Spas, wellness studios and physiotherapy practices want to treat two people at once with gentle warmth and muscle-stimulating pulses. One member of staff looks after both. They buy from a catalogue and want a machine that guests find friendly: a console in the shape of a robot, with head, torso and two arms, that is wheeled to the couches. Each guest wears a jacket, a belt and two leg wraps, fed by leads from the console. Staff set time, warmth and intensity at the robot's face, and hang coiled spare leads in its hands. The arms stay where staff put them.

The rooms are heated and have smooth floors. Surfaces are wiped with disinfectant, drinks get spilled, and people trip over leads. A snagged lead must not pull the console over. Guests lie down and may not see the console, yet each must be able to stop the treatment.

The maker moulds plastics, works sheet metal and sews. Its moulds open in one straight line, and every side action has to be justified. Assembly is by hand.

| Need | Target or limit |
|---|---|
| Made a year | 2,000 |
| Size, arms hanging | 1,350 high, 750 wide, 600 mm deep at most |
| Middle of the controls | 900 to 1,200 mm above the floor |
| Mass with garments | 40 kg at most |
| Supply | 230 V by a cord with IEC C13 connector; 350 W |
| Garment heaters | up to 45 °C |
| Couch from console | 1.2 m |
| Leads hung in each hand | 1 kg, arm anywhere from hanging to level |
| Effort to set an empty arm | 60 N at the hand at most |
| Misuse | 100 N at a hand, any direction, no damage |
| Stability | 10° slope; push of 15 % of its weight at the top, any arm position |
| Any stop | all heat and pulses off within 0.5 s |
| Standard | IEC 60601-1, insulated skin contacts (type BF) |

## Design

**What pushes and pulls on it**

Three things size this machine: hands pulling on its arms, people leaning on its head, and current close to skin. I start with the arm. A shoulder 824 mm above the floor, 185 mm to the elbow, 210 mm to the wrist and 53 mm to the grip give a reach of 448 mm. The misuse load of 100 N then makes 45 N m at the shoulder and 26 N m at the elbow. Holding is easier. The 1 kg of leads asks 9.81 × 0.448 = 4.4 N m of a level arm, and I estimate 7.1 N m with the arm's own weight, and 3.2 N m at the elbow.

**Arms without motors**

Motors could pose the arms, but staff move them a few times a day. Drives would bring brakes, moving cables and pinch hazards beside people lying down. A ratchet holds well but only in steps, and needs a release. I choose friction joints. The 60 N limit allows about 27 N m at the shoulder and 16 N m at the elbow, so there is a wide window above the holding torque.

Each joint squeezes two 35 mm friction washers between an axle's collar and a keyed disc, with disc springs and a locknut. At a friction of 0.3, 1,280 N gives the shoulder 10.5 N m. The elbow has 1,410 N: 2 × 0.3 × 1,410 × 13.7 mm = 11.6 N m. A pull at the hand therefore moves the shoulder at about 23 N and the elbow at 44 N, so raising an arm leaves the elbow as set. The nut can take up 2 mm of lining wear; how often it must be reset is to be found by an endurance test. A pin in an arc slot of the disc ends the travel: −20 to 90° at the shoulder, 0 to 60° at the elbow. One disc carries both slots, on different radii, so a pin enters only its own.

Inside the arms run 15 mm bars of 6061-T6. Sideways misuse is worst at the elbow's keyed hole, where 21.7 mm of width is left: 26,300 / (21.7 × 15² / 6) = 32 MPa, against about 240 at yield. The shoulder axle runs in two bushes 25 mm apart, so 45 N m puts 1,800 N on each, or 9 MPa. The elbow has room for one bush 12 mm long. Its edges see 6 × 26,300 / (16 × 12²) = 68 MPa, which is acceptable for rare misuse but not for running. Axles and discs are 42CrMo4. The shoulder axle's 16 mm journal bends at 45,000 / (π × 16³ / 32) = 112 MPa, and yields above 650.

**A frame inside, skins outside**

Load-bearing shells would save a frame, but then the arms would hang on plastic that creeps, and the back could not come off for service. I put a welded frame of 25 × 2 mm tube on a folded 3 mm steel chassis. A push of 100 N at shoulder height bends the two uprights at their feet with 100 × 745 = 74.5 N m, about 30 MPa.

The skins are ABS. Vacuum forming has cheaper tools, but the torso front alone has eight screw bosses and nine slots, all of which would be glued or routed 2,000 times a year. Injection moulding forms them in one shot. Body walls are 3 mm, arms 2.5 mm and hands 2.2 mm. Torso and head split into front and back, and each half draws straight. Only the base cover needs slides, for its front vents and rear hatch. Base and torso skins are flame-retardant, since they enclose mains and boards. A welded frame is never exact, so the torso's screws pass 6.6 mm holes under heavy washers and let each shell float 1.2 mm before they are tightened.

Sheet parts are laser-cut and folded, and cloth, film and foam are cut on steel-rule dies. Neither needs press tools.

**Staying upright**

The castors decide stability. With four swivel castors of 23 mm trail, the front tipping line can come in to 165 mm from the centre of gravity, and 165 / 1,197 is 13.8 % of the weight at the top of the head. That fails. Fixed castors in front have no trail and fit into the very corners. The tipping lines then lie over 180 mm away all round, which gives 15 %. The price is that the console steers from behind and cannot be pushed sideways. The rear pair swivel and brake.

Supply, filter and inlet sit on the chassis, which keeps weight low and mains out of the torso.

**Current near skin**

Each guest's heaters take 45 W in the jacket and 25 W in the belt and in each wrap, 120 W in all. Two guests and 30 W of electronics make 270 W, within a bought 24 V, 350 W medical supply with floating output. The jacket's 45 W over 380 × 530 mm is about 225 W/m². Every mat has a thermistor, a 50 °C thermostat and a thermal fuse.

The pulses need many contacts: 24 studs on a wrap, nine on a jacket, six pads on a belt. A wire to each would mean a crimp at each and lumps under the wearer. Two strips of silvered cloth in each garment serve all contacts with two crimps. Between strips and heater lies an EPDM film that nothing pierces there. A second film toward the skin is pierced only for the contacts and the lead's cap.

**Leads, plugs and stops**

Eighteen sockets sit at the back: heat and pulses for eight garments, and two hand stops. Keys admit a plug only to its own user's row of its own kind. Each plug pulls out at 12 N along its axis, so a lead with two lets go at 24 N. Tipping the console at the highest socket row takes 180 / 613 = 29 % of its weight, about three times as much. One guest's leads and stop, snagged together, can pull 4 × 24 + 12 = 108 N and tip it, so that need is **missed**. The base must grow and gain weight until it withstands 108 × 0.613 = 66 N m, to be worked out within the size limits and 40 kg. A pull from the side is to be tested. The shortest garment lead is 4 m. Each guest holds a latching stop on a 6.5 m lead, and a mushroom button stands on a flat pad of the torso front. Its wires run over the shoulder beam to the main board. All three open two relay channels without software.

Mains wires stay in the base, clipped near their terminals. Only 24 V and earth wires climb into the torso. The display's cable rises through the neck post, and the arms hold no wires.

**Putting it together**

Chassis, supply and mains wiring come first, then skirt, castors and base cover. The frame drops through two holes in the cover until the pins in its feet enter the chassis, and is bolted down. Boards follow on their tray, then the arms, which are built aside. The torso front goes on with speaker and stop button in it, then the wired socket panel, which is screwed to the frame so that it stays when the torso back comes off. Head, service door and base hatch close the console. The hatch gives access to the supply, the door to the fan, and the torso back to the boards.

**Check against the brief**

- Volume: moulds and dies suit 2,000 a year.
- Size: met, about 1,197 high, 630 wide and 531 mm deep with the brake pedals pointing back.
- Controls: met. The 9.7 inch screen's middle is 1,067 mm up, and it leans back 3.5°.
- Mass: not shown yet. I estimate 37 kg, of which the console has 26, the garments 8, and leads and wires 3; to be weighed with the larger base, the gates and the collars, for which 3 kg are left.
- Supply: met, 270 W of load on 350 W, and 1.4 A × 230 V = 322 VA from the mains, through a C14 inlet.
- Heat: regulated to 45 °C at the mats; skin-side temperature to be tested.
- Couch distance: met. Laid along the floor to a couch 0.6 m high, a lead needs 0.6 m down from the sockets, 0.75 m round the base, 1.2 m across and 0.6 m up, 3.15 m in all. The shortest has 4 m and leaves 0.85 m on the couch, while 2 m would reach only if it hung free.
- Hung leads: **missed** with the forearm straight down. With fresh linings the joints hold, 10.5 against 7.1 N m and 11.6 against 3.2, but the hand's 34 mm mouth then faces the floor, so only a coil thicker than that stays in. A sprung gate must close the mouth, carry the 1 kg and withstand the 100 N of misuse. Its hinge, spring and stops have to be worked out.
- Effort: met at a friction of 0.3, about 34 N for the shoulder with the elbow bent, and 47 N for the elbow, with the arm's weight. The elbow reaches 60 N at a friction of 0.39, so the linings' spread is to be measured.
- Misuse: **missed** with an arm level, where a sideways pull tips the console at 180 / 824 = 22 % of its weight, before 100 N is reached. With the forearm bent up as well, the hand is 824 + 263 × sin 60° = 1,052 mm up, and 100 N makes 105 N m. Even with all 40 kg in the console that takes 105,000 / (40 × 9.81) = 268 mm before and behind its centre of gravity, 536 mm in all, but the tipping lines are 185 + 210 − 23 = 372 mm apart and the depth leaves only 600 − 531 = 69 mm more. More depth or weight must therefore be agreed with the buyer before release. Bars, axles and bushes hold by calculation; shells and bonded hands to be tested.
- Slope: met on the estimated centre of gravity, 483 mm up. 10° shifts it 85 mm of the 180 available, or about 95 of 135 with both arms level and loaded.
- Top push: with arms hanging not shown, since 180 / 1,197 = 15.0 % leaves nothing to spare on an estimated centre of gravity. **Missed** with both arms level, at about 14 %, and less with leads in the hands. To recover it with leads too, the front pair must stand 0.15 × 1,197 − 135 = 45 mm further forward, plus a margin to be set once the centre of gravity is measured, and the skirt's corners must follow. Sides and rear need that margin too.
- Stop: expected within 0.1 s; to be tested. The mushroom button is on the torso front, 690 mm up, where staff at the screen can reach it. In the service door it could be reached only from behind.
- IEC 60601-1: designed for, to be tested.
- Spills and wiping: not shown. A drink can pass the speaker's cloth and run through the base cover's two holes to the supply, so these need raised collars, then a spill test. Alcohol can crack stressed ABS, and the garments' cloth soaks it up. The buyer must name the disinfectants, and skins and cloth be chosen to suit.

The model that follows has neither the larger, heavier base nor the hands' gates nor the collars yet, and needs all three before its release.

design.py (build123d, millimetres) builds the pieces and their assembly, and ends with product, the parts list, where each made piece names the folder of its shop programs. Its other words: bodies: what moves as one, the first standing still; joins: how the copies of a body hold; joints: a tree, each at 0 in the pose drawn; stops: copies that meet at the end of a range; rolls: how it runs on the floor; cables: drawn only; order: each copy with the way it comes from, and how far; show: about six seconds of the product at work; along: threaded on before the wire is fixed; beside: lies by the product; carries: the load of its use; yearly: how many are made in a year; spec: the ratings, loads, sizes and flows of such a product; tools: tool points with their payload. Part 1 of 5:

FILE: design.py
"""Two-user wellness therapy console in the shape of a robot, with its eight garments."""
import math
from functools import cache

from build123d import *


# ---- Mouldings
WALL, THIN_WALL = 3, 2.5  # body shells; arms and bezel
DRAFT = 1
PAST = 6  # a half body is lofted this far past its parting plane
SEAM = 0.2  # each half stands back from the seam by this much
LIP_H, LIP_IN, REBATE_IN = 3, 1.7, 1.45  # lip and rebate, measured in from the skin
BOSS_D, PILOT_D, WELL_D, M4_CLEAR = 8.4, 3.3, 10, 4.5  # for 4.2 tapping screws and M4
CORE_DRAFT = 0.55
GLUE = 0.1
SLOT_RIM, PLATE_RIM = 1.5, 0.8  # the bevels round slots and vents, and round the gold plates and bar

# ---- Base cover: an arch in side view, with chamfered sides
BASE_SEAM_Z, BASE_HALF, BASE_CREASE_X, BASE_MID_Y = 144, 236, 189, 6
# y and z of the arch at the crease; the same point's shift at the middle of the hollow front; its shift in the scoop
BASE_ARCH = [
    (-249, 134, 27, 0, 0, 0), (-247, 170, 26, -4, 0, 0), (-241, 206, 21, -10, 0, 0), (-229, 242, 11, -17, 0, 0),
    (-210, 274, -5, -26, 0, -2), (-201, 285, -5, -26, 5, -11), (-191, 295, -5, -26, 10, -18), (-179, 306, -4, -24, 13, -19),
    (-160, 321, -2, -17, 14, -18), (-132, 340, 0, -9, 12, -17), (-93, 362, 0, -2, 8, -20), (-48, 380, 0, 5, 2, -5),
    (2, 387, 0, 9, 0, 0), (58, 380, 0, 6, 0, 0), (122, 360, 0, 5, 0, 0), (184, 322, 0, 4, 0, 0),
    (228, 264, 0, 2, 0, 0), (253, 199, 0, 0, 0, 0), (261, 134, 0, 0, 0, 0)]
BASE_LEDGE = 4  # the arch's point at the front edge of the ledge
BASE_SCOOP = [(0, 1), (35, 1), (68, 1), (98, 1), (122, 1), (140, 0.9), (154, 0.6), (166, 0.22), (178, 0.02), (BASE_CREASE_X, 0)]  # x, share
BASE_CHAMFER = [(197, 9, 15), (246, 65, 54)]  # x, drop at the ends, drop at the top
BASE_SIDE = [(BASE_HALF + 0.7, 124), (234.6, 210), (231.5, 285), (224, 345), (204, 420)]  # x, z
HUMP_LINE = [(-187, 225), (-185, 258), (-180, 290), (-169, 322), (-151, 351), (-124, 375), (-90, 393), (-55, 400), (-22, 397), (8, 382)]  # y, z
HUMP_HALF, HUMP_CROWN, HUMP_FLANK = 97, 5, (34, 42, -62)  # flank: out, back, down
WAIST_HOLE, WAIST_HOLE_X = (90, 166, 20), 80  # width, depth, corner: one for each leg of the frame
COVER_SCREWS, COVER_SCREW_Z, COVER_SEAT_X, COVER_RIB_X, COVER_RIB_T = (-120, 40), 160, 235.6, 231.5, 1.8  # along y, in both sides
MESH_T = 0.8  # behind the vents and the belly's slots
VENTS, VENT_X, VENT_PITCH, VENT_W, VENT_H, VENT_Z = 10, 19, 11.9, 4.7, 32, 169
HATCH, HATCH_T, HATCH_LAP = (244, 136, 8), 4, 22  # over the mains bay: width, height, corner
HATCH_AT, HATCH_LEAN, HATCH_FALL = (0, 216, 246), 25, 8  # the middle of its seat in the back of the cover, and the fall of the sill
HATCH_SCREWS, HATCH_PITCH = (4, 3), (73, 55)  # across and up, round its edge
HATCH_GASKET_W, HATCH_GASKET_T = 6, 1.5  # closed-cell foam, outside the screws; the rivet nuts' heads stop its squeeze at a third

# ---- Skirt: z, y of the front corners, inset of the other faces
SKIRT_ROWS = [(30, -239, 1.6), (92, -240.4, 0.75), (128, -248.5, 0.25), (BASE_SEAM_Z - 2 * SEAM, -248.8, 0)]
SKIRT_HOLLOW, SKIRT_CHAMFER, SKIRT_REAR = 27, (47, 54), 260
SKIRT_FLANGE, SKIRT_PILLARS = 30, [(s * x, y) for s in (-1, 1) for x, y in ((213, -100), (90, 240))]
PLUG_BAY, PLUG_BAY_Y = (90, 134), 223  # width and top of the mains plug's bay, and where its walls end
TOE_BAY_X, TOE_BAY_Y, TOE_BAY_Z = 172, (65, 175), 118  # in each side, for a shoe on a brake pedal that points forward
PEDAL_ROOM, PEDAL_ROOM_Z = 154, 66  # the rear corners are open this wide and high, and the pedals swing out through them

# ---- Torso: z, half width, half depth, fullness, and half width and half depth of the shoulder stubs
TORSO_ROWS = [
    (300, 160, 111, 2.4, 120, 30), (380, 177, 124, 2.4, 130, 30), (430, 187, 132, 2.4, 140, 30), (480, 197, 141, 2.35, 150, 30),
    (540, 207, 151, 2.3, 160, 30), (600, 212, 159, 2.3, 162, 30), (655, 213, 163, 2.3, 163, 30), (705, 210, 163, 2.3, 165, 35),
    (750, 202, 160, 2.3, 171, 49), (795, 191, 154, 2.35, 188, 64), (835, 178, 145, 2.45, 197, 67), (866, 165, 133, 2.6, 200, 60),
    (882, 157, 123, 2.75, 197, 52), (891, 151, 114, 2.9, 185, 48), (898, 145, 106, 3.05, 160, 46), (905, 137, 95, 3.25, 122, 44),
    (911, 122, 79, 3.5, 90, 38), (914, 98, 62, 3.5, 62, 28), (916, 70, 44, 3.5, 35, 18)]
STUB_BLEND, STUB_EDGE, TORSO_DRAFT, YOKE_Z = 45, 40, 2, (860, 900)
BELLY_DEPTH, BELLY_BEVEL = 7, 17
BELLY_EDGE = [(67, 523), (104, 443), (187, 431)]  # x, z of the chest's lower edge
BAR_L, BAR_H, BAR_Z = 242, 12, 864
PLATES = [(847, 729, 74, 57), (612, 526, 39, 29)]  # top, bottom, width at each
PLATE_R = 5
CHEST_SLOTS, CHEST_SLOT_Z, CHEST_SLOT_PITCH, CHEST_SLOT_H, CHEST_SLOT_L = 6, 714, 17.9, 10.5, (56, 42)
BELLY_SLOTS, BELLY_SLOT_H = [(473, 61), (443, 84), (414, 107)], 9  # z, length
TRIM_SUNK, TRIM_BACK, TRIM_LAP, TRIM_PLAY = 0.8, 4.9, 5, 0.3
TORSO_FOOT, TORSO_LIP_Z, WAIST_GAP, AXLE_HOLE = 315, 450, 0.6, 28
BRACKET_Z, BRACKET_Y, FRONT_SCREW_X, BACK_SCREW_X = (560, 715), 100, 140, 117  # where the shells are screwed to the frame
FLOAT_HOLE, FLOAT_WELL, WIDE_WASHER = 6.6, 15, (4.3, 12, 1.6)  # the torso floats 1.2 each way on the welded frame until its screws are tight
BAFFLE_Y, BAFFLE_Z, BAFFLE_SCREWS = -101, 445, (124, 76)
PANEL_Y, PANEL_W, PANEL_LAP, PANEL_R, PANEL_T = 118, 172, 14, 8, 1.5  # the recess in the back
RECESS_Z, SOCKET_WINDOW_Z, DOOR_Z = (492, 832), (504, 632), (638, 832)
DOOR_SCREWS = [(s * (PANEL_W / 2 - 7), z) for z in (DOOR_Z[0] + 18, DOOR_Z[1] - 18) for s in (-1, 1)]
SPRUE_HOLE, SPRUE_HOLE_AT = 6, (PANEL_W / 2 - 6, 676)  # under the door: diameter; x and z
ESTOP_AT, ESTOP_PAD = (66, -162, 690), 42  # the stop button's flat pad on the chest: the middle of its face, and its diameter

# ---- Neck and head; the head is drawn about its centre, and leans back
NECK_W, NECK_D, NECK_R, NECK_Z = 173, 110, 22, (900, 958)
NECK_BLEND = [(912, 12), (914.5, 6), (917, 2.6), (921, 1.2)]  # z, width: the torso rises round the collar
NECK_RELIEF = [(908, 7.5), (916, -0.5)]  # the wall is cored out under it
HEAD_AT, HEAD_TILT = (0, 8, 1061), 3.5
# depth from the seam, half width, half height, fullness
HEAD_FRONT = [(0, 189, 136, 2.3), (25, 187, 134.7, 2.3), (52, 181, 131.5, 2.4), (75, 172, 127, 2.6),
              (94, 160, 121.5, 3), (106, 146, 115.5, 3.6), (113, 130, 108, 4.4)]
HEAD_BACK = [HEAD_FRONT[0], (25, 186.5, 134, 2.3), (60, 175, 126, 2.3), (95, 151, 109, 2.3), (122, 120, 86, 2.3),
             (142, 82, 59, 2.2), (153, 46, 33, 2.1), (156.5, 20, 14, 2)]
FACE_Y, LEDGE_Y = -114, -105
# cushion outlines: half width, half height, bow of the sides, bow of top and bottom, corner radius
RECESS, RECESS_FOOT = (131, 108, 11, 17, 22), (127, 104, 11, 17, 19)
BEZEL_FOOT, BEZEL_FACE, BEZEL_MOUTH = (126, 103, 11, 17, 18), (123, 100, 10.5, 16.5, 17), (116, 93, 9, 13, 12)
SCREEN = (100, 75, 0.2, 0.2, 4)
BEZEL_H = 12
BAND_H, BAND_SUNK, BAND_X, BAND_Y, BAND_RIM = 40, 1.4, 133, -4, (1.8, 0.5)  # rim: width and depth of the step along each band
HEAD_PLATE_Y, HEAD_TAB_Y = -79.5, 90  # front of the head bracket's plate, back of its tab
HEAD_FRONT_SCREWS = [(s * 135, t * 56) for s in (-1, 1) for t in (-1, 1)]
HEAD_BACK_SCREWS = [(s * 30, z) for s in (-1, 1) for z in (-52, 8)]
NECK_SCREWS, NECK_CABLE_D = 50, 12

# ---- Arms, each link drawn hanging from its own axis; x is outward from the arm's middle plane
ARM_X, SHOULDER_Z, UPPER_L, FORE_L = 265, 824, 185, 210
SHOULDER_RANGE, ELBOW_RANGE = (-20, 90), (0, 60)  # forward from hanging
POSE = {"left": (5, 36), "right": (-5, 54)}  # shoulder, elbow
SIDES = {"left": -1, "right": 1}
LID_X, LID_T = -61.5, 6
# x, half depth, height above and below the axis, fullness
SHOULDER_ROWS = [(LID_X, 58.3, 67.3, 67.3, 3.4), (-25, 57.7, 66.7, 66.7, 3.4), (5, 57, 66, 66, 3.4), (21, 55.5, 63.5, 65.4, 3.3), (35, 52, 56.5, 63.5, 3.2),
                 (42, 46, 48, 54, 3), (47, 36, 37, 34, 2.7), (49.5, 22, 26, 14, 2.3), (50, 11, 17, 4, 2)]
SHOULDER_SCREWS = [(0, 34), (-31, -14), (31, -14)]  # y, z
BAR_T, BAR_W, FORE_BAR_W = 15, 38, 24
ELBOW_HOLE = 34  # under each cheek, for the tools that set the elbow
UPPER_RIBS, UPPER_SCREWS, RIB_T, BAR_NOTCH = (-74, -146), (-92, -128), 1.6, 2  # z
FORE_SCREWS, FORE_BOSS, FORE_PILOT, FORE_CLEAR = (-62, -170), 9.6, 3.8, 5.2  # z, and the bosses and holes for 4.8 tapping screws
UPPER_W, UPPER_R, UPPER_EDGE, UPPER_TOP = 70, 36, 14, -52
# z, half width, half depth, fullness
FORE_ROWS = [(27, 39.5, 12, 4), (22, 41.5, 22, 3.6), (12, 43.5, 32, 3.2), (-3, 46, 39, 3), (-25, 48.5, 44, 2.9), (-60, 50, 46, 2.8),
             (-104, 48, 44, 2.8), (-155, 41.5, 38, 2.9), (-FORE_L - 3, 31.5, 31, 3.2)]
NOTCH_Z, NOTCH_R, NOTCH_PLAY = -22, 13, 1.2
HAND_HALF, HAND_TALL, HAND_Z, HAND_DEEP = 47, 56, -42, 33
GRIP_HALF, GRIP_TALL, GRIP_Z, MOUTH_W = 29, 32, -53, 34
GRIP_RIB, HAND_SEAM = (16, 0.9), (0.6, 0.4)  # width and height of the rib round the grip; width and depth of the line that continues the forearm's seam
HAND_WALL, HAND_PIN = 2.2, (29, -23)  # the halves' locating pin, x and z
STEM, STEM_FLANGE, STEM_L = 26, 34, 3.3  # square, so that it keys the hand

# ---- Friction pivot, at shoulder and elbow: collar, washer, hub or bar, washer, stop disc, disc springs, locknut
# With the arm level, its weight and 1 kg in the hand ask 7.1 N m of the shoulder and 3.2 of the elbow. Two faces at a friction of 0.3
# hold 11 and 11.6 N m: 25 N at the hand moves the shoulder, and the elbow keeps its setting. With 0.5 of the linings worn they hold 8.1 and 5.9,
# and the locknut can take up 2 in all. Keys, pins, bars and bushes are sized for 100 N at the hand (45 N m) in any direction:
# sideways, with no help from the collars, the edges of the shoulder's two bushes bear 13 MPa, and those of the elbow's 70.
PIVOT_D, PIVOT_PITCH, PIVOT_FLATS, PIVOT_PLAY, TAKE_UP = 16, 1.5, 12, 0.05, 2
SHOULDER_FLATS_L, ELBOW_FLATS_L = 37, 33  # from the journal to the threaded end
COLLAR_D, COLLAR_T, AXLE_BODY, AXLE_TAP, CENTRE_DEPTH = 35, 4, 24, 14, 3
SPIGOT_D, SPIGOT_SQUARE, SPIGOT_L, AXLE_WASHER_T = 21, 16, BAR_T - 0.5, 4
BUSH_D, BUSH_L, BUSH_OVERSIZE, FRICTION_BORE, FRICTION_T = 18, 12, 0.04, 16.2, 2  # the bushes lie within their bores, and the washers ride on the axle
DISC_D, DISC_T, STOP_PIN, STOP_PLAY = 64, 6, 8, 0.6
STOP_PIN_L = {"Shoulder pin": 14, "Elbow pin": 24}
SHOULDER_STOP_R, ELBOW_STOP_R = 23.5, 22  # a pin enters only its own slot of the stop disc
SPRING_D, SPRING_BORE = 31.5, 16.3
# DIN 2093 series, thickness, free, fitted, newtons, pairs in series
SPRINGS = {"Shoulder spring": ("B", 1.25, 2.15, 1.75, 1280, 2), "Elbow spring": ("B", 1.25, 2.15, 1.7, 1410, 1)}
SPRING_LAND = 2.5  # where a squeezed spring bears
LOCKNUT_H, LOCKNUT_RING = 19.6, 4.8
UPPER_BAR_X = BAR_T / 2 + FRICTION_T + COLLAR_T  # its inner face
SHOULDER_PLATE_X, HUB_L = 138, 40  # the plate's inner face, and from there to the hub's flange: the shoulder's two friction faces
HUB_D, HUB_SPIGOT, HUB_SHORT, GUSSET_T, GUSSET_SNIPE, WELD_PLAY = 28, 24, 0.5, 4, 5, 0.2  # the hub's spigot ends short of the plate's face

# ---- Chassis and frame
CHASSIS_Z, CHASSIS_T = 70, 3
CHASSIS_HALF, CHASSIS_FRONT, CHASSIS_BACK = 222, -208, 215
TAB_W, TAB_TOP, REAR_WALL_W, REAR_WALL_TOP = 30, 170, 140, 141
RIM_TOP, FRONT_RIM_W = 100, 310  # the front and the sides are folded up, to stiffen the plate between the castors
EAR_FRONT, FRONT_CORNER, EAR_BACK, EAR_CORNER = -212, (10, 12), 251, (34, 39)  # the ears that carry the castors
FRONT_CASTORS, REAR_CASTORS = [(s * 193, -185) for s in (-1, 1)], [(s * 195, 210) for s in (-1, 1)]
CASTOR_ROOM = (49, 53, 7)  # in the skirt's flange, for each of the front pair: width, length, corner
SUPPLY_AT, SUPPLY_SCREWS, MAINS_FILTER_AT, INLET_Z = (0, -70), (50, 150), (0, 140), 112  # the supply lies between the feet, its terminals toward the hatch
HOOD, HOOD_T, HOOD_TOP = (REAR_WALL_W, 100, 30), 1, 143  # steel, over the inlet's and the filter's tabs: width, depth, height
HOOD_NOTCH, HOOD_SCREW_X, HOOD_SCREW_Z = (52, 22), 35, 122  # it straddles the inlet, and is screwed to the rear wall on either side
EARTH_STUDS = [(-80, 192), (30, 175), (85, 180), (85, 160)]  # for inlet, supply, socket panel and door
# P-clips hold the wires close to their terminals, so that a loose mains wire can't reach the 24 V side: bore, and x, y and turn of each
CLIPS, CLIP_W, CLIP_T = {"Mains clip": (5, [(54, 60, 180), (-62, 164, 90)]), "Harness clip": (9, [(-8, 62, 180)])}, 10, 1.2
CLINCH_HOLE, CLINCH_BODY, CLINCH_SHANK = {3: 4.2, 4: 5.4, 5: 6.4}, {3: (6.3, 1.5), 4: (7.9, 2), 5: (8.7, 2)}, 0.9  # self-clinching nuts, by thread
RIVET_HOLE, TOOTHED_T, LUG_T = 6, 0.6, 0.8
MAINS_FILTER, MAINS_FILTER_SCREWS = (44, 35, 29), 54
TUBE, TUBE_WALL, UPRIGHT_X, BEAM_Z, PLATE_T = 25, 2, 90, 745, 6
FOOT, FOOT_SCREWS, NECK_FLANGE, POST_HOLE_Z = (40, 150), 124, 70, 800
FOOT_PIN, FOOT_PIN_L, FOOT_PIN_Y, JIG_HOLE = 6, 14, 36, 5  # a pin pilots each foot; jig pins set the shell brackets on the uprights for welding
SHOULDER_PLATE_R, SHOULDER_PLATE_W, WELD_LAND = 33, 41, 8
BRACKET_T, BRACKET_H, SCREW_EDGE = 2, 30, 10
HEAD_PLATE, HEAD_FOOT_W, HEAD_TAB_W = (290, 136), 110, 84
DISPLAY, DISPLAY_GLASS, DISPLAY_SCREWS = (226, 176, 22), 2, (170, 100)  # 9.7 inch, 197 x 148 active
GASKET_W, GASKET_T = 6, 5

# ---- Boards on their tray, and the back panels
TRAY_W, TRAY_Z, TRAY_T, TRAY_SCREW_Z = 196, (406, 754), 1.2, (450, 670)
STANDOFF_D, STANDOFF_H, BOARD_T, BOARD_W, BOARD_EDGE = 4.2, 8, 1.6, 150, 5
BOARD_H = {"Heater board": 56, "Stimulation board": 80, "Main board": 64}
BOARD_Z = {"Heater board": (436, 494), "Stimulation board": (564, 646), "Main board": (720,)}  # one of a pair for each user
ZONE_X = (-3, 16, 35, 54)  # a user's four garments, along a heater board
CHANNEL_X = (-25, 1, 27, 53)  # and along a stimulation board
PLUGS = {"Heater board": {"power": (-66, 3), "feed": (-53, -21), "stop": (-53, 21), "bus": (-36, 21), **{k: (x, 22) for k, x in enumerate(ZONE_X)}},
         "Stimulation board": {"feed": (-55, -33), "bus": (-55, 33), **{k: (x, 34) for k, x in enumerate(CHANNEL_X)}},
         "Main board": {"power": (-66, 0), "display": (-50, 25), "fan": (-30, 25), "speaker": (55, 25), "stop": (-12, 25), "hand 0": (8, 25), "hand 1": (28, 25),
                        "loop 0": (-52, -25), "loop 1": (-38, -25), **{f"bus {k}": (-16 + 20 * k, -25) for k in range(4)}}}
SOCKET_D, SOCKET_FLATS, SOCKET_PITCH = 16, 14.8, (29, 30)  # M16 x 1 with two flats; each user has a row for heat and a row for pulses
SOCKET_KEYS = {"First heat": 60, "First pulse": 120, "Second heat": 180, "Second pulse": 240, "Stop": 300}  # from the master key to each kind's narrow key
POLES = {kind: 2 if "pulse" in kind else 4 for kind in SOCKET_KEYS}
SOCKET_PANEL_Y, SOCKET_PANEL_H, SOCKET_PANEL_SCREWS = 113.5, 140, (62, 84)  # its face, just inside the torso's window; its screws, along y
PANEL_EARTH, DOOR_EARTH = (-55, -38), (-52, 40)  # their studs, seen from the back
SADDLE, SADDLE_X, SADDLES = (16, 50, 8), 87, [(1, 414), (1, 600), (-1, 480), (-1, 600)]  # side, z: they hold the wires along the tray
FAN_Z, GRILLE_SLOT, GRILLE_PITCH = 700, 4.5, 8
BAFFLE = (140, 92)

# ---- Garments
OUTER_T, HEATER_T, TRACK_T, LINING_T, BINDING_W, BINDING_T, PATCH_T = 2, 0.75, 0.5, 1, 9, 1.2, 2
# The tracks are sealed between two insulating films of one outline, by a seal of double-sided closed-cell tape that lies round them and between the poles.
# The barrier, toward the heater, is unpierced; the cover, toward the skin, is pierced only under the studs, the pads and the boot's cap.
FILM_T, FILM_LAP = 0.5, 15  # and how far they run on past the tracks' ends; they lap mat and tracks by 12 or more
HEATER_TAIL = 40  # width of a mat's cold tail, which leads to the boot
PANEL_STACK = OUTER_T + HEATER_T + FILM_T + TRACK_T + FILM_T + LINING_T
TRACK_W, TRACK_GAP, TRACK_PLAY, CONTACT_D = 14, 8, 0.5, 20  # two tracks of silvered cloth, one for each pole
STUD_D, STUD_H, STUD_HOLE = 28, 6, 5
BELT_ENDS, BELT_W, BELT_BULGE, BELT_CORNERS = (-942, 258), 232, 166, (90, 35, 60)
HEART, HEART_T, HEART_IN, HEART_OUT, HEART_RIM = 92, 2, 27, 135, (6, 1)  # rim: width, thickness
PAD_PRESS = 0.1  # a pad's stem stands this much into its track
BELT_HEATER = [(236, -94, 20), (236, 94, 20), (-280, 94, 20), (-280, -94, 20)]  # 0.097 m2 behind the pads: 260 W/m2
BELT_FILM = [(248, -106, 30), (248, 106, 30), (-295, 106, 30), (-295, 35, 15), (-761, 35, 15), (-761, -130, 5), (-660, -130, 5), (-660, -106, 5)]
BELT_TRACK_KNEE = (-650, -60)  # where the right track turns toward the boot
BELT_PATCH, BELT_PATCH_X, BELT_EXIT_X = (180, 95), -838, -718
WRAP_OUTLINE = [(0, 0, 32), (0, 537, 36), (-192, 537, 60), (-352, 650, 26), (-618, 189, 26), (-445, 74, 200), (-185, 0, 200)]  # x, y, corner
WRAP_CENTRE, WRAP_STUDS = (-62, 1060), [((599, 666, 735), (7.7, 13.8, 21.8)), ((854, 921, 989), (4.7, 9.3, 13.9, 18.5, 23.3))]  # radii, angles
WRAP_HEATER = [(-130, 70, 20), (-130, 478, 20), (-292, 512, 20), (-455, 150, 20)]  # 0.10 m2 behind the studs: 250 W/m2
WRAP_FILM = [(-108, 45, 30), (-108, 492, 30), (-305, 536, 35), (-372, 390, 20), (-565, 318, 5), (-595, 265, 5), (-478, 198, 20), (-486, 133, 25),
             (-310, 76, 200)]
WRAP_PATCH, WRAP_PATCH_AT, WRAP_PATCH_PITCH, WRAP_EXIT_AT, WRAP_GAP = (74, 64), 52, 142, 407, 24
JACKET_SIDE = [(0, 0, 0), (268, 0, 45), (270, 195, 80), (208, 285, 120), (222, 433, 42), (305, 436, 36), (388, 268, 12), (474, 384, 12), (380, 492, 300),
               (262, 574, 300), (125, 640, 8)]
JACKET_HEATER = [(190, 30, 40), (190, 560, 40), (-190, 560, 40), (-190, 30, 40)]  # 0.20 m2: 225 W/m2
JACKET_FILM = [(205, 15, 55), (205, 110, 15), (290, 110, 5), (290, 138, 5), (252, 194, 20), (205, 232, 20), (205, 575, 55), (-205, 575, 55), (-205, 15, 55)]
JACKET_EXIT_AT, JACKET_TRACK_KNEE = 152, (150, 250)  # the lead's boot above the hem, and where the upper track turns toward it
JACKET_NECK = [(70, 587, 90)]
JACKET_LAP = [(108, 505, 130), (20, 432, 90), (-70, 388, 75), (-70, 0, 36)]
JACKET_STUDS = [(x, y) for x in (-80, 0, 80) for y in (497, 390, 283)]
LAP_PATCHES = (150, 240, 330)  # hook patches under the left front, above the hem
CUFF, CUFF_AT, CUFF_TURN = (236, 112, 24), (430, 306), 45  # the loop as it lies: length, width, corner
CUFF_FOLD, CUFF_RETURN = 13, 90  # its inner end turns back over the sleeve, and its outer end hooks on to that: 490 round, or drawn tighter
WAIST_BAND = [(258, 10, 36), (258, 100, 2), (-60, 100, 2), (-60, 10, 27)]
STRAP_TAB, STRAP_TAB_AT, STRAP_FOLD_X, STRAP_LEG = (100, 104), (153, 84), 271, 82  # the hook tab; the elastic, which is sewn to the back and comes round the side
EXIT_BOOT, BOOT_SPINE, LEAD_D, PAIR_D = (37, 30, 9), 6, 7, 3  # the boot straddles the edge: its length inside, width, height, and its length outside
BOOT_FLANGE = (-46, -10, 56)  # from, to, width: it lies under the films, box-stitched to the outer fabric
BOOT_FOOT_X = -FILM_LAP - TRACK_W / 2  # where the electrodes' pair is crimped to the tracks
GARMENT_SETS = [(-3050, 590), (-3050, 2370)]  # where each user's belt lies on the floor
BELT_X, JACKET_Y, WRAP_Y = 350, 152, -838
LEAD_L, MAINS_CORD_L = 4000, 2500  # the shortest lead of a garment; the mains cord
LANE_X, LANE_Y, MAINS_PLUG_AT = 660, -178, (200, MAINS_CORD_L + 140)  # the leads on the floor
LANE_RUN = 2000  # they run straight for so long between console and garments
BIGHT_FOOT_Y, BIGHT_Y, BIGHT_R = 390, 470, 35  # where a lead's slack reaches the floor and crosses the other leads, and its turn
HAND_STOP_AT, STOP_LEAD_L, STOP_LEAD_D = (750, 300), 6500, 5  # beside each user's jacket; its lead is longer than any garment's

# ---- Swivel and fixed castors, 50 mm
CASTOR_D = 50  # wheel diameter
CASTOR_W = 20  # tread width
CASTOR_H = 70  # total height, floor to plate top
CASTOR_PT = 2  # thickness of the round top plate
CASTOR_STEM = (10, 15)  # threaded stem, M10
CASTOR_OFF = 23  # axle behind the swivel axis
CASTOR_HUB = 25  # hub length, between the fork's legs
CASTOR_AXLE = 6  # axle bolt
CASTOR_T = 2  # fork sheet thickness
CASTOR_RACE = 40  # diameter of the swivel bearing
CASTOR_RH = 8  # height of the swivel bearing
CASTOR_PLATE = (47, 47, 6)  # the fixed castor's plate and its corner
CASTOR_HOLES = (35, 35)  # between its holes, for M5
CASTOR_LEG = 22  # width of its legs at the plate

# ---- Enclosed medical power supply, 24 V 350 W
SUPPLY_L = 215  # length
SUPPLY_W = 115  # width
SUPPLY_H = 30  # height
SUPPLY_HOLES = [[-75.0, -25.0], [-75.0, 25.0], [75.0, -25.0], [75.0, 25.0]]  # threaded holes in the base, x and y
SUPPLY_THREAD = 4  # their thread
SUPPLY_SCREW_IN = 4  # how deep a screw may enter the base
SUPPLY_ENDS = 9  # screw terminals
SUPPLY_PITCH = 9.5  # terminals, centre to centre
SUPPLY_STEP = 17  # length of the terminals' end
SUPPLY_VENTS = [14, 12]  # ventilation holes along and across
SUPPLY_VENT_X = 26.5  # middle of the ventilation holes
SUPPLY_FAN = [60]  # fan diameter; none if it cools by itself

# ---- Mains inlet with switch and fuse
INLET_W = 50  # overall width
INLET_H = 51.5  # overall height
INLET_CORE = 31  # width of the flange without its screw lugs
INLET_T = 3  # flange thickness
INLET_CUT_W = 27.5  # cut-out width
INLET_CUT_H = 47.5  # cut-out height
INLET_CUT_R = 2  # largest corner radius of the cut-out
INLET_SCREWS = [-20, 20]  # screws from the middle, along x; none if it snaps in
INLET_SCREW = 3.4  # screw hole, countersunk for M3
INLET_CLIPS = []  # sides with a snap, -1 and 1; none if it is screwed
INLET_PANEL = 5  # panel thickness (snap-in: exact, screwed: the most)
INLET_INLET_Y = -13.5  # middle of the inlet from the middle of the cut-out
INLET_FUSE_Y = [0.3]  # middle of the fuse drawer; none without a fuse
INLET_SWITCH_Y = 14  # middle of the switch
INLET_TILT = 9  # the rocker's tilt to either side
INLET_BEHIND = 24  # depth of the body behind the panel's outside
INLET_TAB = 4.8  # tab width, 0.8 thick
INLET_TAB_L = 8  # tab length

# ---- Stop button, 22 mm
ESTOP_HOLE = 22.3  # hole in the panel
ESTOP_D = 22  # threaded body in the hole
ESTOP_COLLAR = 29.5  # collar diameter
ESTOP_COLLAR_H = 11  # collar height
ESTOP_HEAD = 40  # mushroom head diameter
ESTOP_HEAD_H = 19  # head height
ESTOP_RISE = 39  # head's top above the panel, without a key
ESTOP_TRAVEL = 5  # travel to the latch
ESTOP_KEY_D = 0  # lock barrel in the head, 0 for twist release
ESTOP_PANEL = 2  # panel thickness that it is drawn for
ESTOP_MAX_PANEL = 5  # thickest panel
ESTOP_NUT = 29  # fixing ring diameter
ESTOP_NUT_H = 6  # fixing ring height
ESTOP_DEEP = 47  # depth behind the panel's front, without solder tabs
ESTOP_BLOCK_W = 10  # width of one contact block
ESTOP_BLOCK_L = 38  # length of the contact blocks
ESTOP_BLOCKS = 2  # contact blocks side by side
ESTOP_SCREW = 5.5  # head of a terminal screw, turned from behind (0: solder tabs)
ESTOP_TERM_W = 0  # solder tab's width (0: screw terminals)
ESTOP_TERM_T = 0  # solder tab's thickness
ESTOP_TERM_L = 0  # solder tab's length

# ---- Fan, 80 mm
FAN_S = 80  # side of the square frame
FAN_T = 25  # depth of the frame
FAN_P = 71.5  # pitch of the four screw holes
FAN_HOLE = 4.3  # screw hole
FAN_FL = 4  # thickness of each of the two flanges
FAN_BORE = 76.4  # air duct's inner diameter
FAN_HUB = 35  # rotor hub's diameter
FAN_BLADES = 7  # blades
FAN_ARMS = 4  # struts that hold the motor
FAN_ARM = 3  # depth of the struts
FAN_WIRE = 1.4  # lead's outer diameter

# ---- Loudspeaker, 66 mm
SPEAKER_W = 66  # frame's width, both ways
SPEAKER_DEEP = 33  # depth behind the flange
SPEAKER_CUT = 61  # cut-out
SPEAKER_PITCH = 53  # between the screw holes, both ways
SPEAKER_HOLE = 3.6  # screw hole
SPEAKER_TRAY = 19  # basket depth
SPEAKER_MAG = 45  # magnet diameter
SPEAKER_MAG_T = 8  # magnet thickness
SPEAKER_MAG_ID = 22  # magnet's hole
SPEAKER_PLATE = 3  # thickness of each steel plate at the magnet

# ---- Grommet
GROMMET_HOLE = 12  # hole in the panel
GROMMET_T = 2  # panel thickness
GROMMET_BORE = 8  # bore, for the cable
GROMMET_OD = 16  # flange diameter
GROMMET_F = 2  # flange thickness, each side
GROMMET_H = 6  # height over all
GROMMET_SKIN = 0  # skin that closes the bore at the outer face, 0 if open

# ---- Blind rivet nut M4, drawn as sold, before its neck is folded
RIVET_NUT_D = 4  # thread
RIVET_NUT_BODY = 5.9  # body diameter
RIVET_NUT_HEAD = 9  # head diameter
RIVET_NUT_HT = 1  # head thickness
RIVET_NUT_L = 11  # whole length before setting
RIVET_NUT_TL = 4.5  # threaded length, at the far end
RIVET_NUT_NECK = 4.7  # bore of the thin-walled neck


# ======== Sculpting: nets of points, lofted into bodies
def tan(degrees):
    return math.tan(math.radians(degrees))


def block(x, y, z):
    """A box between two values on each axis."""
    x, y, z = sorted(x), sorted(y), sorted(z)
    return Solid.make_box(x[1] - x[0], y[1] - y[0], z[1] - z[0], Plane((x[0], y[0], z[0])))


ALL = (-1300, 1300)


def rod(at, way, d, length, taper=0.0):
    """A round post from a point along a direction; it widens by the taper."""
    plane = Plane(at, z_dir=way)
    return Solid.make_cone(d / 2, d / 2 + length * tan(taper), length, plane) if taper else Solid.make_cylinder(d / 2, length, plane)


def eased(rows, count):
    """Rows at even steps, on curves that pass through the given ones and never overshoot them."""
    steps = [math.hypot(b[0] - a[0], max(abs(v - u) for u, v in zip(a[1:], b[1:]))) ** 0.7 for a, b in zip(rows, rows[1:])]
    rates = [[(v - u) / h for u, v in zip(a, b)] for a, b, h in zip(rows, rows[1:], steps)]
    slopes = [rates[0], *([2 * p * q / (p + q) if p * q > 0 else 0 for p, q in zip(a, b)] for a, b in zip(rates, rates[1:])), rates[-1]]
    out = []
    for i in range(count):
        s, k = i * sum(steps) / (count - 1), 0
        while k < len(steps) - 1 and s > steps[k]:
            s, k = s - steps[k], k + 1
        t, h = s / steps[k], steps[k]
        out.append([(1 + 2 * t) * (1 - t) ** 2 * a + t * (1 - t) ** 2 * h * p + t * t * (3 - 2 * t) * b + t * t * (t - 1) * h * q
                    for a, b, p, q in zip(rows[k], rows[k + 1], slopes[k], slopes[k + 1])])
    return out


def oval(a, b, n, turn):
    """A point on an oval of half sizes a and b and fullness n (2 is an ellipse)."""
    c, s = math.cos(turn), math.sin(turn)
    r = (abs(c) ** n + abs(s) ** n) ** (-1 / n)
    return a * r * c, b * r * s


def inset(net, depth, closed=False):
    """The net moved into its body by the depth, mitred at creases."""
    if not depth:
        return net
    rows, cols = len(net), len(net[0])
    centre = sum((p for row in net for p in row), Vector()) / (rows * cols)

    def shift(i, j):
        p = net[i][j]
        facets = [(net[i + a][j] - p).cross(net[i][(j + b) % cols] - p).normalized() * (a * b)
                  for a in (-1, 1) for b in (-1, 1) if 0 <= i + a < rows and (closed or 0 <= j + b < cols)]
        mean = sum(facets, Vector()).normalized()
        return mean * (depth * len(facets) / sum(mean.dot(n) for n in facets))

    way = math.copysign(1, depth * shift(rows // 2, cols // 2).dot(centre - net[rows // 2][cols // 2]))
    return [[net[i][j] + shift(i, j) * way for j in range(cols)] for i in range(rows)]


def lofted(net, axis, depth=0.0, closed=False, folds=(), creases=()):
    """The solid through the net's rows, which follow each other along the axis (0, 1, 2), less the depth all round.
    An open row is shut by a straight line. folds: rows, and creases: points of a row, at which the skin has an edge."""
    net = [list(row) for row in inset(net, depth, closed)]
    for end in (0, -1):
        level = sum(tuple(p)[axis] for p in net[end]) / len(net[end])
        net[end] = [Vector(*(level if k == axis else v for k, v in enumerate(p))) for p in net[end]]

    def section(row):
        if closed:
            return Wire([Edge.make_spline(row, periodic=True, parameters=list(range(len(row) + 1)))])
        marks = [0, *creases, len(row) - 1]
        return Wire([*(Edge.make_spline(row[a:b + 1], parameters=list(range(b - a + 1))) for a, b in zip(marks, marks[1:])), Edge.make_line(row[-1], row[0])])

    wires, marks = [section(row) for row in net], [0, *folds, len(net) - 1]
    if not folds:
        return Solid.make_loft(wires)
    faces = [f for a, b in zip(marks, marks[1:]) for f in Shell.make_loft(wires[a:b + 1], b - a == 1).faces()]
    return Solid(Shell([*faces, Face(wires[0]), Face(wires[-1])])).fix()


def slab(body, plane, start, end):
    """The body's section in the plane, as a slab between two distances from that plane."""
    outline = body.intersect(Face.make_rect(4000, 4000, plane)).faces()[0]
    return Solid.extrude(outline.translate(plane.z_dir * start), plane.z_dir * (end - start))


def facing(y):
    """A plane that faces the viewer at that y; its axes are x and z."""
    return Plane.XZ.offset(-y)


def cushion(y, size, grow=0.0):
    """A frame outline of four bowed sides and round corners."""
    a, b, side_bow, top_bow, r = size
    a, b, r = a + grow, b + grow, max(r + grow, 1)
    x, z = a - side_bow, b - top_bow
    with BuildSketch(facing(y)) as outline:
        with BuildLine():
            for s in (-1, 1):
                ThreePointArc((s * x, -z), (s * a, 0), (s * x, z))
                ThreePointArc((-x, s * z), (0, s * b), (x, s * z))
        make_face()
        fillet(outline.vertices(), r)
    return outline.sketch.face()


def through(*faces):
    """A ruled solid through flat outlines."""
    return Solid.make_loft([f.outer_wire() for f in faces], ruled=True)


# ======== The skin. Each body is given at a depth under its surface: 0 is the outside, WALL the room within.
def base_arch(x, scoop):
    dish = 1 - (x / BASE_CREASE_X) ** 2
    return [Vector(x, y + dish * dy + scoop * sy, z + dish * dz + scoop * sz) for y, z, dy, dz, sy, sz in BASE_ARCH]


def chamfer_arch(x, end_drop, top_drop):
    foot, reach, top = BASE_ARCH[0][1], BASE_MID_Y - BASE_ARCH[0][0], max(p[1] for p in BASE_ARCH)
    return [Vector(x, BASE_MID_Y + (y - BASE_MID_Y) * (1 - end_drop / reach), foot + (z - foot) * (1 - top_drop / (top - foot))) for y, z, *_ in BASE_ARCH]


@cache
def arch_body(depth):
    half = [base_arch(*row) for row in BASE_SCOOP] + [chamfer_arch(*row) for row in BASE_CHAMFER]
    net = [[Vector(-p.X, p.Y, p.Z) for p in row] for row in half[:0:-1]] + half
    return lofted(net, 0, depth, folds=(1, 2, len(net) - 3, len(net) - 2), creases=(BASE_LEDGE,))


@cache
def hump_body(depth):
    def line(x, back, down):
        return [Vector(x, y + back, z + down) for y, z in HUMP_LINE] + [Vector(x, HUMP_LINE[-1][0] + 10 + back, HUMP_LINE[0][1] + down)]

    crown = [line(HUMP_HALF * k / 2, HUMP_CROWN * k * k / 4, -HUMP_CROWN * k * k / 8) for k in range(-2, 3)]
    out, back, down = HUMP_FLANK
    net = inset([row[:-1] for row in [line(-HUMP_HALF - out, back, down), *crown, line(HUMP_HALF + out, back, down)]], depth)
    net = [[*row, Vector(row[-1].X, row[-1].Y + 10, row[0].Z)] for row in net]
    return lofted(net, 0, folds=(1, 5), creases=(len(HUMP_LINE) - 1,))


@cache
def base_body(depth):
    with BuildPart() as body:
        with BuildSketch(facing(300)):
            with BuildLine():
                right = Spline([(x - depth, z) for x, z in BASE_SIDE])
                left = Spline([(depth - x, z) for x, z in BASE_SIDE])
                Line(left @ 0, right @ 0)
                Line(left @ 1, right @ 1)
            make_face()
        extrude(amount=600)
        add(arch_body(depth), mode=Mode.INTERSECT)
        add(hump_body(depth))
    return body.part.solid()


def skirt_plan(z, front, draft, depth=0.0):
    """Level outline of the base: hollow front, four chamfered corners."""
    wide, long = SKIRT_CHAMFER
    slope, half, front, rear = long / wide, BASE_HALF - draft - depth, front + depth, SKIRT_REAR - draft - depth
    moved = (draft + depth) * math.hypot(1, slope)

    def corner(y, end):
        return BASE_HALF - wide + (abs(end - y) - moved) / slope

    def side(end):
        return end - math.copysign(long + moved - (draft + depth) * slope, end)

    nose = SKIRT_ROWS[-1][1]
    points = [(corner(front, nose), front), (half, side(nose)), (half, side(SKIRT_REAR)), (corner(rear, SKIRT_REAR), rear)]
    with BuildSketch(Plane.XY.offset(z)) as plan:
        with BuildLine():
            Polyline(*points, *[(-x, y) for x, y in points[::-1]])
            ThreePointArc((-points[0][0], front), (0, front + SKIRT_HOLLOW), points[0])
        make_face()
    return plan.sketch.face()


def skirt_body(depth):
    (foot, *low), *middle, (top, *high) = SKIRT_ROWS
    return through(skirt_plan(foot + depth, *low, depth), *(skirt_plan(*row, depth) for row in middle), skirt_plan(top + PAST * bool(depth), *high, depth))


def soft_max(a, b, width):
    return max(a, b) + max(width - abs(a - b), 0) ** 2 / (4 * width)


def torso_point(row, turn):
    """The barrel, blended into the shoulder stubs. turn runs from the right side round the front."""
    z, a, b, n, stub_a, stub_b = row
    x, y = oval(a, b + PAST, n, turn)
    r = math.hypot(x, y)
    stub = -soft_max(-stub_a * r / max(abs(x), 1), -(stub_b + PAST) * r / max(y, 1), STUB_EDGE)
    grow = soft_max(r, stub, STUB_BLEND) / r
    lean, yoke = tan(TORSO_DRAFT) * (y * grow - PAST), min(max((z - YOKE_Z[0]) / (YOKE_Z[1] - YOKE_Z[0]), 0), 1)
    return Vector(x * grow * (1 - lean / a), PAST - y * grow, z - 0.7 * yoke * lean)


def torso_row(z):
    rows = eased(TORSO_ROWS, 400)
    return [z, *min(rows, key=lambda row: abs(row[0] - z))[1:]]


def half_turns(count):
    return [math.pi * (k / count - 0.05 * math.sin(2 * math.pi * k / count)) for k in range(count + 1)]


@cache
def chest_body(depth):
    return lofted([[torso_point(row, turn) for turn in half_turns(56)] for row in eased(TORSO_ROWS[1:], 36)], 2, depth)


@cache
def belly_body(depth):
    return lofted([[torso_point(row, turn) for turn in half_turns(24)] for row in TORSO_ROWS[:6]], 2, BELLY_DEPTH + depth)


@cache
def torso_body(depth):
    """The front half: the chest ends in a bevel, and the belly lies behind it."""
    (x0, z0), (x1, z1), (_, z2) = BELLY_EDGE
    turns = [min((math.pi * k / 1440 for k in range(720)), key=lambda t: abs(torso_point(torso_row(z), t).X - x)) for x, z in ((x1, z1), (x0, z0))]
    marks = [(0, z2), (turns[0], z1), (turns[1], z0), (math.pi - turns[1], z0), (math.pi - turns[0], z1), (math.pi, z2)]
    edge = [(a + (b - a) * k / 6, u + (v - u) * k / 6) for (a, u), (b, v) in zip(marks, marks[1:]) for k in range(6)] + marks[-1:]

    def ring(share):
        """The edge at a share of the bevel's way from the chest (0) to the belly (1)."""
        points = []
        for turn, z in edge:
            aside = math.copysign(BELLY_BEVEL * share / 2, math.cos(turn)) * (z - z1) / (z0 - z1) * (z > z1) / 400
            z, a, b, n, *stubs = torso_row(z - BELLY_BEVEL * share * (0.6 + 0.4 * (z - z2) / (z0 - z2)))
            sunk = depth + BELLY_DEPTH * share
            points.append(torso_point((z, a - sunk, b - sunk, n, *stubs), turn + aside) + Vector(0, 2 * (turn in (0, math.pi)), 0))
        return points

    outer, inner = ring(-0.6), ring(1.6)
    net = [[Vector(p.X / 2, p.Y / 2 + 3, TORSO_ROWS[0][0] + 20) for p in inner], inner, outer, [Vector(4 * p.X, 4 * p.Y, 1000) for p in outer]]
    with BuildPart() as body:
        add(chest_body(depth))
        add(lofted(net, 2, folds=(1, 2), creases=range(6, 30, 6)), mode=Mode.INTERSECT)
        add(belly_body(depth))
    return body.part.solid()


@cache
def head_body(depth, way=-1):
    """The front (way -1) or the back (1) of the head."""
    _, wide, high, full = HEAD_FRONT[0]
    rows = [(-2 * PAST, wide + 0.3, high + 0.2, full), *eased(HEAD_FRONT if way < 0 else HEAD_BACK, 14)]
    net = [[Vector(x, way * y, z) for x, z in (oval(a, b, n, 2 * math.pi * (k / 48 - 0.25)) for k in range(48))] for y, a, b, n in rows]
    return lofted(net, 1, depth, closed=True)


@cache
def shoulder_body(depth):
    net = [[Vector(x, y, z + (above - below) / 2) for y, z in (oval(a, (above + below) / 2, n, 2 * math.pi * (k / 32 - 0.25)) for k in range(32))]
           for x, a, above, below, n in eased(SHOULDER_ROWS, 16)]
    return lofted(net, 0, depth, closed=True)

@cache
def upper_body(depth):
    """The front half of the upper arm, which ends in a barrel about the elbow."""
    r, half = UPPER_R - depth, UPPER_W / 2 - depth
    top = UPPER_TOP + PAST * bool(depth)
    with BuildPart() as body:
        with BuildSketch(Plane.YZ):
            with BuildLine():
                RadiusArc((-r, -UPPER_L), (0, -UPPER_L - r), -r)
                Polyline((0, -UPPER_L - r), (PAST, -UPPER_L - r), (PAST, top), (-r, top - (r + PAST) * tan(DRAFT)), (-r, -UPPER_L))
            make_face()
        extrude(amount=UPPER_W, both=True)
        with BuildSketch():
            Polygon((half + PAST * tan(DRAFT), PAST), (-half - PAST * tan(DRAFT), PAST), (UPPER_W * tan(DRAFT) - half, -UPPER_W),
                    (half - UPPER_W * tan(DRAFT), -UPPER_W), align=None)
        extrude(amount=-2 * UPPER_L, mode=Mode.INTERSECT)
        fillet([e for e in body.edges() if abs(e.center().X) > half - 2 and e.center().Y < PAST - 1 and e.center().Z < top - 1], UPPER_EDGE - depth)
    return body.part.solid()


@cache
def forearm_body(depth):
    """The outer half of the forearm."""
    def point(z, a, b, n, turn):
        y, x = oval(b, a + PAST, n, turn)
        return Vector(x - PAST, y * (1 - tan(DRAFT) * (x - PAST) / b), z)

    return lofted([[point(*row, math.pi * k / 20) for k in range(21)] for row in eased(FORE_ROWS, 18)], 2, depth)


def ellipse(y, z, a, b):
    with BuildSketch(facing(y)) as outline:
        with Locations((0, z)):
            Ellipse(b, a, rotation=90)
    return outline.sketch.face()


@cache
def hand_body(depth):
    """The front half of the C, hanging from the wrist."""
    def drafted(rows, z, a, b, way):
        return through(*(ellipse(y, z, a - way * (shrink + depth), b - way * (shrink + depth)) for y, shrink in rows))

    face, edge = depth - HAND_DEEP, 1 - depth / 6
    outside = [(PAST, -0.15), (face + 14, 0.5), (face + 5 * edge, 1.6), (face + 1.5 * edge, 3.2), (face, 5.5)]
    wide, high = GRIP_RIB
    grip = [(PAST + 1, -0.15 - high), (-wide / 2, 0.15 - high), (-wide / 2 - high, 0.2), (face + 2, 0.7), (face - 1, 3)]
    with BuildPart() as body:
        add(drafted(outside, HAND_Z, HAND_HALF, HAND_TALL, 1))
        add(drafted(grip, GRIP_Z, GRIP_HALF, GRIP_TALL, -1), mode=Mode.SUBTRACT)
        with BuildSketch(facing(PAST + 1)):
            with Locations((0, GRIP_Z - GRIP_TALL)):
                Rectangle(MOUTH_W + 2 * depth, 2 * GRIP_TALL)
            with Locations((0, HAND_TALL / 2 - depth - 2 * SEAM)):
                Rectangle(2 * HAND_HALF, HAND_TALL)
        extrude(amount=HAND_DEEP + 2 * PAST, taper=-DRAFT, mode=Mode.SUBTRACT)
    return body.part.solid()


# ---- Where the links stand
HEAD = Location(HEAD_AT, (-HEAD_TILT, 0, 0))


def upper_place(side):
    return Pos(SIDES[side] * ARM_X, 0, SHOULDER_Z) * Rot(-POSE[side][0], 0, 0)


def fore_place(side):
    return upper_place(side) * Pos(0, 0, -UPPER_L) * Rot(-POSE[side][1], 0, 0)


def outward(side):
    """Turns a piece that is drawn for the right arm, and is the same fore and aft, to either side."""
    return Rot(0, 0, 90 - 90 * SIDES[side])


# ======== Mouldings. Each is its outside, less the room that the core leaves, less the windows that the cavity forms.
def hollowed(outside, room, windows=()):
    with BuildPart() as moulding:
        add(outside)
        add(room, mode=Mode.SUBTRACT)
        if windows:
            add(windows, mode=Mode.SUBTRACT)
    return moulding.part


def boss(seat, way, d=BOSS_D, pilot=PILOT_D, length=52):
    """A screw boss that stands on the wall, cored down to it."""
    return rod(seat, way, d, length, CORE_DRAFT).cut(rod(seat, way, pilot, length, -CORE_DRAFT))


def well_post(seat, way, length=75, wall=THIN_WALL, d=WELL_D):
    """The outside of a screw well, from the face that it clamps to the wall."""
    return rod(seat, way, d + 2 * wall - 0.6, length, CORE_DRAFT)


def well_bore(seat, way, length=75, hole=M4_CLEAR, d=WELL_D):
    seat, way = Vector(seat), Vector(way)
    return rod(seat + way * WALL, way, d, length - WALL, CORE_DRAFT).fuse(rod(seat - way, way, hole, WALL + 2))


def window(outline, y, depth, taper=DRAFT):
    """An opening in a wall that faces the viewer: the outline lies at y, and widens outward over the depth."""
    return Solid.extrude_taper(facing(y) * outline, (0, -depth, 0), -taper)


def slot_outline(x, z, length, height):
    with BuildSketch() as outline:
        with Locations((x, z)):
            SlotOverall(max(length, height), min(length, height), rotation=90 * (height > length))
    return outline.sketch.face()


def rounded_outline(x, y, width, height, r):
    with BuildSketch() as outline:
        with Locations((x, y)):
            RectangleRounded(width, height, r)
    return outline.sketch.face()


def plate_outline(top, bottom, top_w, bottom_w, grow=0.0):
    with BuildSketch() as outline:
        Polygon((-bottom_w / 2 - grow, bottom - grow), (bottom_w / 2 + grow, bottom - grow), (top_w / 2 + grow, top + grow), (-top_w / 2 - grow, top + grow), align=None)
        fillet(outline.vertices(), PLATE_R + grow)
    return outline.sketch.face()


def rising(outline, z, height, taper):
    return Solid.extrude_taper(Plane.XY.offset(z) * outline, (0, 0, height), taper)


def rimmed(body, outline, rim):
    """An opening through the front of a body, with a bevel that follows the skin. outline gives its shape, grown by an amount."""
    def points(edge):
        count = 2 + 2 * int(edge.length // 60)
        return [edge @ (k / count) for k in range(count + 1)]

    @cache
    def skin(x, z):
        return min(hit.Y for hit, _ in body.find_intersection_points(Axis((x, 0, z), (0, 1, 0))))

    levels = [[skin(round(p.X, 2), round(p.Y, 2)) for p in points(edge)] for edge in outline(0).edges()]

    def ring(grow, level):
        edges = []
        for edge, ys in zip(outline(grow).edges(), levels):
            way = [Vector(p.X, level(y), p.Y) for p, y in zip(points(edge), ys)]
            edges.append(Edge.make_three_point_arc(*way) if edge.geom_type == GeomType.CIRCLE else Edge.make_spline(way))
        return Wire(edges)

    front, back = min(map(min, levels)) - 3 * rim, max(map(max, levels)) + 2 * WALL
    return Solid.make_loft([ring(-0.4, lambda y: back), ring(0, lambda y: y + rim), ring(1.6 * rim, lambda y: y - 0.6 * rim), ring(2 * rim, lambda y: front)], ruled=True)


def rimmed_slot(body, x, z, length, height):
    return rimmed(body, lambda grow: slot_outline(x, z, length + 2 * grow, height + 2 * grow), SLOT_RIM)


# ---- Base cover and skirt
def vent_pins():
    return [rimmed_slot(arch_body(0), s * (VENT_X + k * VENT_PITCH), VENT_Z, VENT_W, VENT_H) for s in (-1, 1) for k in range(VENTS)]


HATCH_SEAT = Plane(HATCH_AT, (-1, 0, 0), (0, 1, tan(HATCH_LEAN)))


def hatch_recess(grow):
    """A flat seat sunk into the cover's back; it runs out through the skin at its top, and its sill drains outward."""
    (wide, high, r), reach = HATCH, 40

    def outline(more):
        return HATCH_SEAT.offset(-grow) * rounded_outline(0, high / 4, wide + 2 * more, 1.5 * high + 2 * more, r + more)

    return through(outline(1 + grow), outline(2 + grow).translate((0, reach, -reach * tan(HATCH_FALL))))


def hatch_opening():
    wide, high, r = HATCH
    outline = rounded_outline(0, HATCH_AT[2], wide - 2 * HATCH_LAP, (high - 2 * HATCH_LAP) * math.cos(math.radians(HATCH_LEAN)), r)
    return window(outline, 30 - HATCH_AT[1], 110).mirror(Plane.XZ)


def hatch_screws():
    (across, up), (dx, dy) = HATCH_SCREWS, HATCH_PITCH
    return [((i - (across - 1) / 2) * dx, (k - (up - 1) / 2) * dy) for i in range(across) for k in range(up) if i in (0, across - 1) or k in (0, up - 1)]


def base_cover_form():
    outside = (base_body(0) & block(ALL, ALL, (BASE_SEAM_Z, 1000))).cut(hatch_recess(0))
    with BuildPart() as room:
        add(base_body(WALL))
        add(hatch_recess(WALL), mode=Mode.SUBTRACT)
        for s in (-1, 1):  # a pair of ribs bears on each of the chassis' tabs
            for y in (y + t * M4_CLEAR for y in COVER_SCREWS for t in (-1, 1)):
                add(block((s * COVER_RIB_X, s * BASE_HALF), (y - COVER_RIB_T / 2, y + COVER_RIB_T / 2), (100, 300)), mode=Mode.SUBTRACT)
        extrude(skirt_plan(BASE_SEAM_Z - 1, *SKIRT_ROWS[-1][1:], REBATE_IN), LIP_H + 1)
    return outside, room.part, [rising(rounded_outline(s * WAIST_HOLE_X, 0, *WAIST_HOLE), 320, 100, -DRAFT) for s in (-1, 1)]


def cover_holes():
    """Drilled after moulding, for the screws in the sides and the hatch's rivet nuts: at, along, diameter."""
    return [*(((s * BASE_HALF, y, COVER_SCREW_Z), (-s, 0, 0), M4_CLEAR) for s in (-1, 1) for y in COVER_SCREWS),
            *((tuple(HATCH_SEAT.from_local_coords(at)), tuple(-HATCH_SEAT.z_dir), RIVET_HOLE) for at in hatch_screws())]


def make_base_cover():
    outside, room, windows = base_cover_form()
    return hollowed(outside, room, [*windows, *vent_pins(), hatch_opening(), *(rod(Vector(at) - Vector(way), way, d, 8) for at, way, d in cover_holes())])


def skirt_bays(grow):
    """The two toe bays and the mains plug's bay, open below and outward."""
    foot, (near, far), (wide, top) = SKIRT_ROWS[0][0] - 2, TOE_BAY_Y, PLUG_BAY
    toes = [(s * BASE_HALF, (near + far) / 2, 2 * (BASE_HALF - TOE_BAY_X), far - near, TOE_BAY_Z) for s in (-1, 1)]
    return [rising(rounded_outline(x, y, a + 2 * grow, b + 2 * grow, 6 + grow), foot, z + grow - foot, 2)
            for x, y, a, b, z in [*toes, (0, SKIRT_REAR, wide, 2 * (SKIRT_REAR - PLUG_BAY_Y + 12), top)]]


def skirt_form():
    foot, top = SKIRT_ROWS[0][0], SKIRT_ROWS[-1][0]
    seats = [(x, y, CHASSIS_Z) for x, y in SKIRT_PILLARS]
    *toe_walls, plug_walls = skirt_bays(WALL)
    with BuildPart() as outside:
        add(skirt_body(0))
        extrude(skirt_plan(top, *SKIRT_ROWS[-1][1:], LIP_IN), LIP_H)
    with BuildPart() as room:
        add(skirt_body(WALL))
        extrude(skirt_plan(foot - 1, *SKIRT_ROWS[0][1:], SKIRT_FLANGE), WALL + 2)
        add([well_post(seat, (0, 0, -1)) for seat in seats], mode=Mode.SUBTRACT)
        add([*toe_walls, plug_walls.split(Plane((0, PLUG_BAY_Y, foot), z_dir=(0, 1, -tan(DRAFT))))], mode=Mode.SUBTRACT)
    castors = [*(rising(rounded_outline(*at, *CASTOR_ROOM), foot - 1, WALL + 2, 2) for at in FRONT_CASTORS),
               *(rod((*at, foot - 1), (0, 0, 1), PEDAL_ROOM, PEDAL_ROOM_Z - foot + 1, -3) for at in REAR_CASTORS)]
    return outside.part, room.part, [*(well_bore(seat, (0, 0, -1), 45) for seat in seats), *skirt_bays(0), *castors]


def make_skirt():
    return hollowed(*skirt_form())


# ---- Torso
def neck_plan(depth, z, grow=0.0):
    """Half a millimetre round the collar at its corners, and drafted from the seam."""
    half, reach, draft = NECK_W / 2 + 0.5 + grow, depth / 2 + grow, depth / 2 * tan(DRAFT)
    with BuildSketch(Plane.XY.offset(z)) as plan:
        Polygon((half, -reach), (half + draft, 0), (half, reach), (-half, reach), (-half - draft, 0), (-half, -reach), align=None)
        fillet(vertices().filter_by(lambda v: abs(v.Y) > 1), NECK_R + grow)
    return plan.sketch.face()


def neck_opening(depth, z, height):
    return Solid.extrude(neck_plan(depth, z), (0, 0, height))


def neck_blend(rows):
    return Solid.make_loft([neck_plan(NECK_D + 1, *row).outer_wire() for row in rows])


def torso_openings():
    """The neck, the shoulder axles, and the base on which the waist sits."""
    return [neck_opening(NECK_D + 1, NECK_Z[0], 30), neck_blend(NECK_RELIEF),
            *(rod((s * 180, 0, SHOULDER_Z), (s, 0, 0), AXLE_HOLE, 30) for s in (-1, 1)), base_body(-WAIST_GAP)]


@cache
def torso_half():
    """The front's outside, up to the seam."""
    return torso_body(0).fuse(neck_blend(NECK_BLEND)) & block(ALL, (-400, -SEAM), (TORSO_FOOT, 1000))


def torso_lip(depth, start, end):
    return slab(chest_body(depth), Plane.XZ, -start, -end) & block(ALL, ALL, (TORSO_LIP_Z - 2 * (depth < LIP_IN), 1000))


def chest_slots():
    long, short = CHEST_SLOT_L
    return [(CHEST_SLOT_Z - k * CHEST_SLOT_PITCH, long + (short - long) * k / (CHEST_SLOTS - 1)) for k in range(CHEST_SLOTS)]


def bar_outline(grow):
    return slot_outline(0, BAR_Z, BAR_L + 2 * grow, BAR_H + 2 * grow)


def bar_window():
    return rimmed(chest_body(0), lambda grow: bar_outline(grow + GLUE), PLATE_RIM)


def plate_islands():
    return [window(plate_outline(*plate, -TRIM_PLAY), -130, 40, -CORE_DRAFT) for plate in PLATES]


def plate_window(plate):
    return rimmed(chest_body(0), lambda grow: plate_outline(*plate, grow + GLUE), PLATE_RIM)


def baffle_screws():
    return [(s * BAFFLE_SCREWS[0] / 2, BAFFLE_Z + t * BAFFLE_SCREWS[1] / 2) for s in (-1, 1) for t in (-1, 1)]


def stop_pad(sunk, d, length=20, taper=DRAFT):
    """A post in the middle of the stop button's pad, from so far under the pad's face inward."""
    return rod(Vector(ESTOP_AT) + Vector(0, sunk, 0), (0, 1, 0), d, length, taper)


def torso_front_form():
    with BuildPart() as outside:
        add(torso_half())
        add(torso_lip(LIP_IN, -SEAM, LIP_H - SEAM))
        add(stop_pad(0, ESTOP_PAD))
    with BuildPart() as room:
        add(torso_body(WALL))
        add([boss((s * FRONT_SCREW_X, -BRACKET_Y, z), (0, -1, 0)) for s in (-1, 1) for z in BRACKET_Z], mode=Mode.SUBTRACT)
        add([boss((x, BAFFLE_Y, z), (0, -1, 0)) for x, z in baffle_screws()], mode=Mode.SUBTRACT)
        add(stop_pad(WALL, ESTOP_PAD - 2 * WALL))
        add(torso_openings())
    slots = [rimmed_slot(chest_body(0), 0, z, length - 1, CHEST_SLOT_H - 1) for z, length in chest_slots()]
    slots += [rimmed_slot(belly_body(0), 0, z, length - 1, BELLY_SLOT_H - 1) for z, length in BELLY_SLOTS]
    return outside.part, room.part, [bar_window(), *map(plate_window, PLATES), *slots, stop_pad(-1, ESTOP_HOLE, WALL + 2, 0)]


def make_torso_front():
    return hollowed(*torso_front_form())
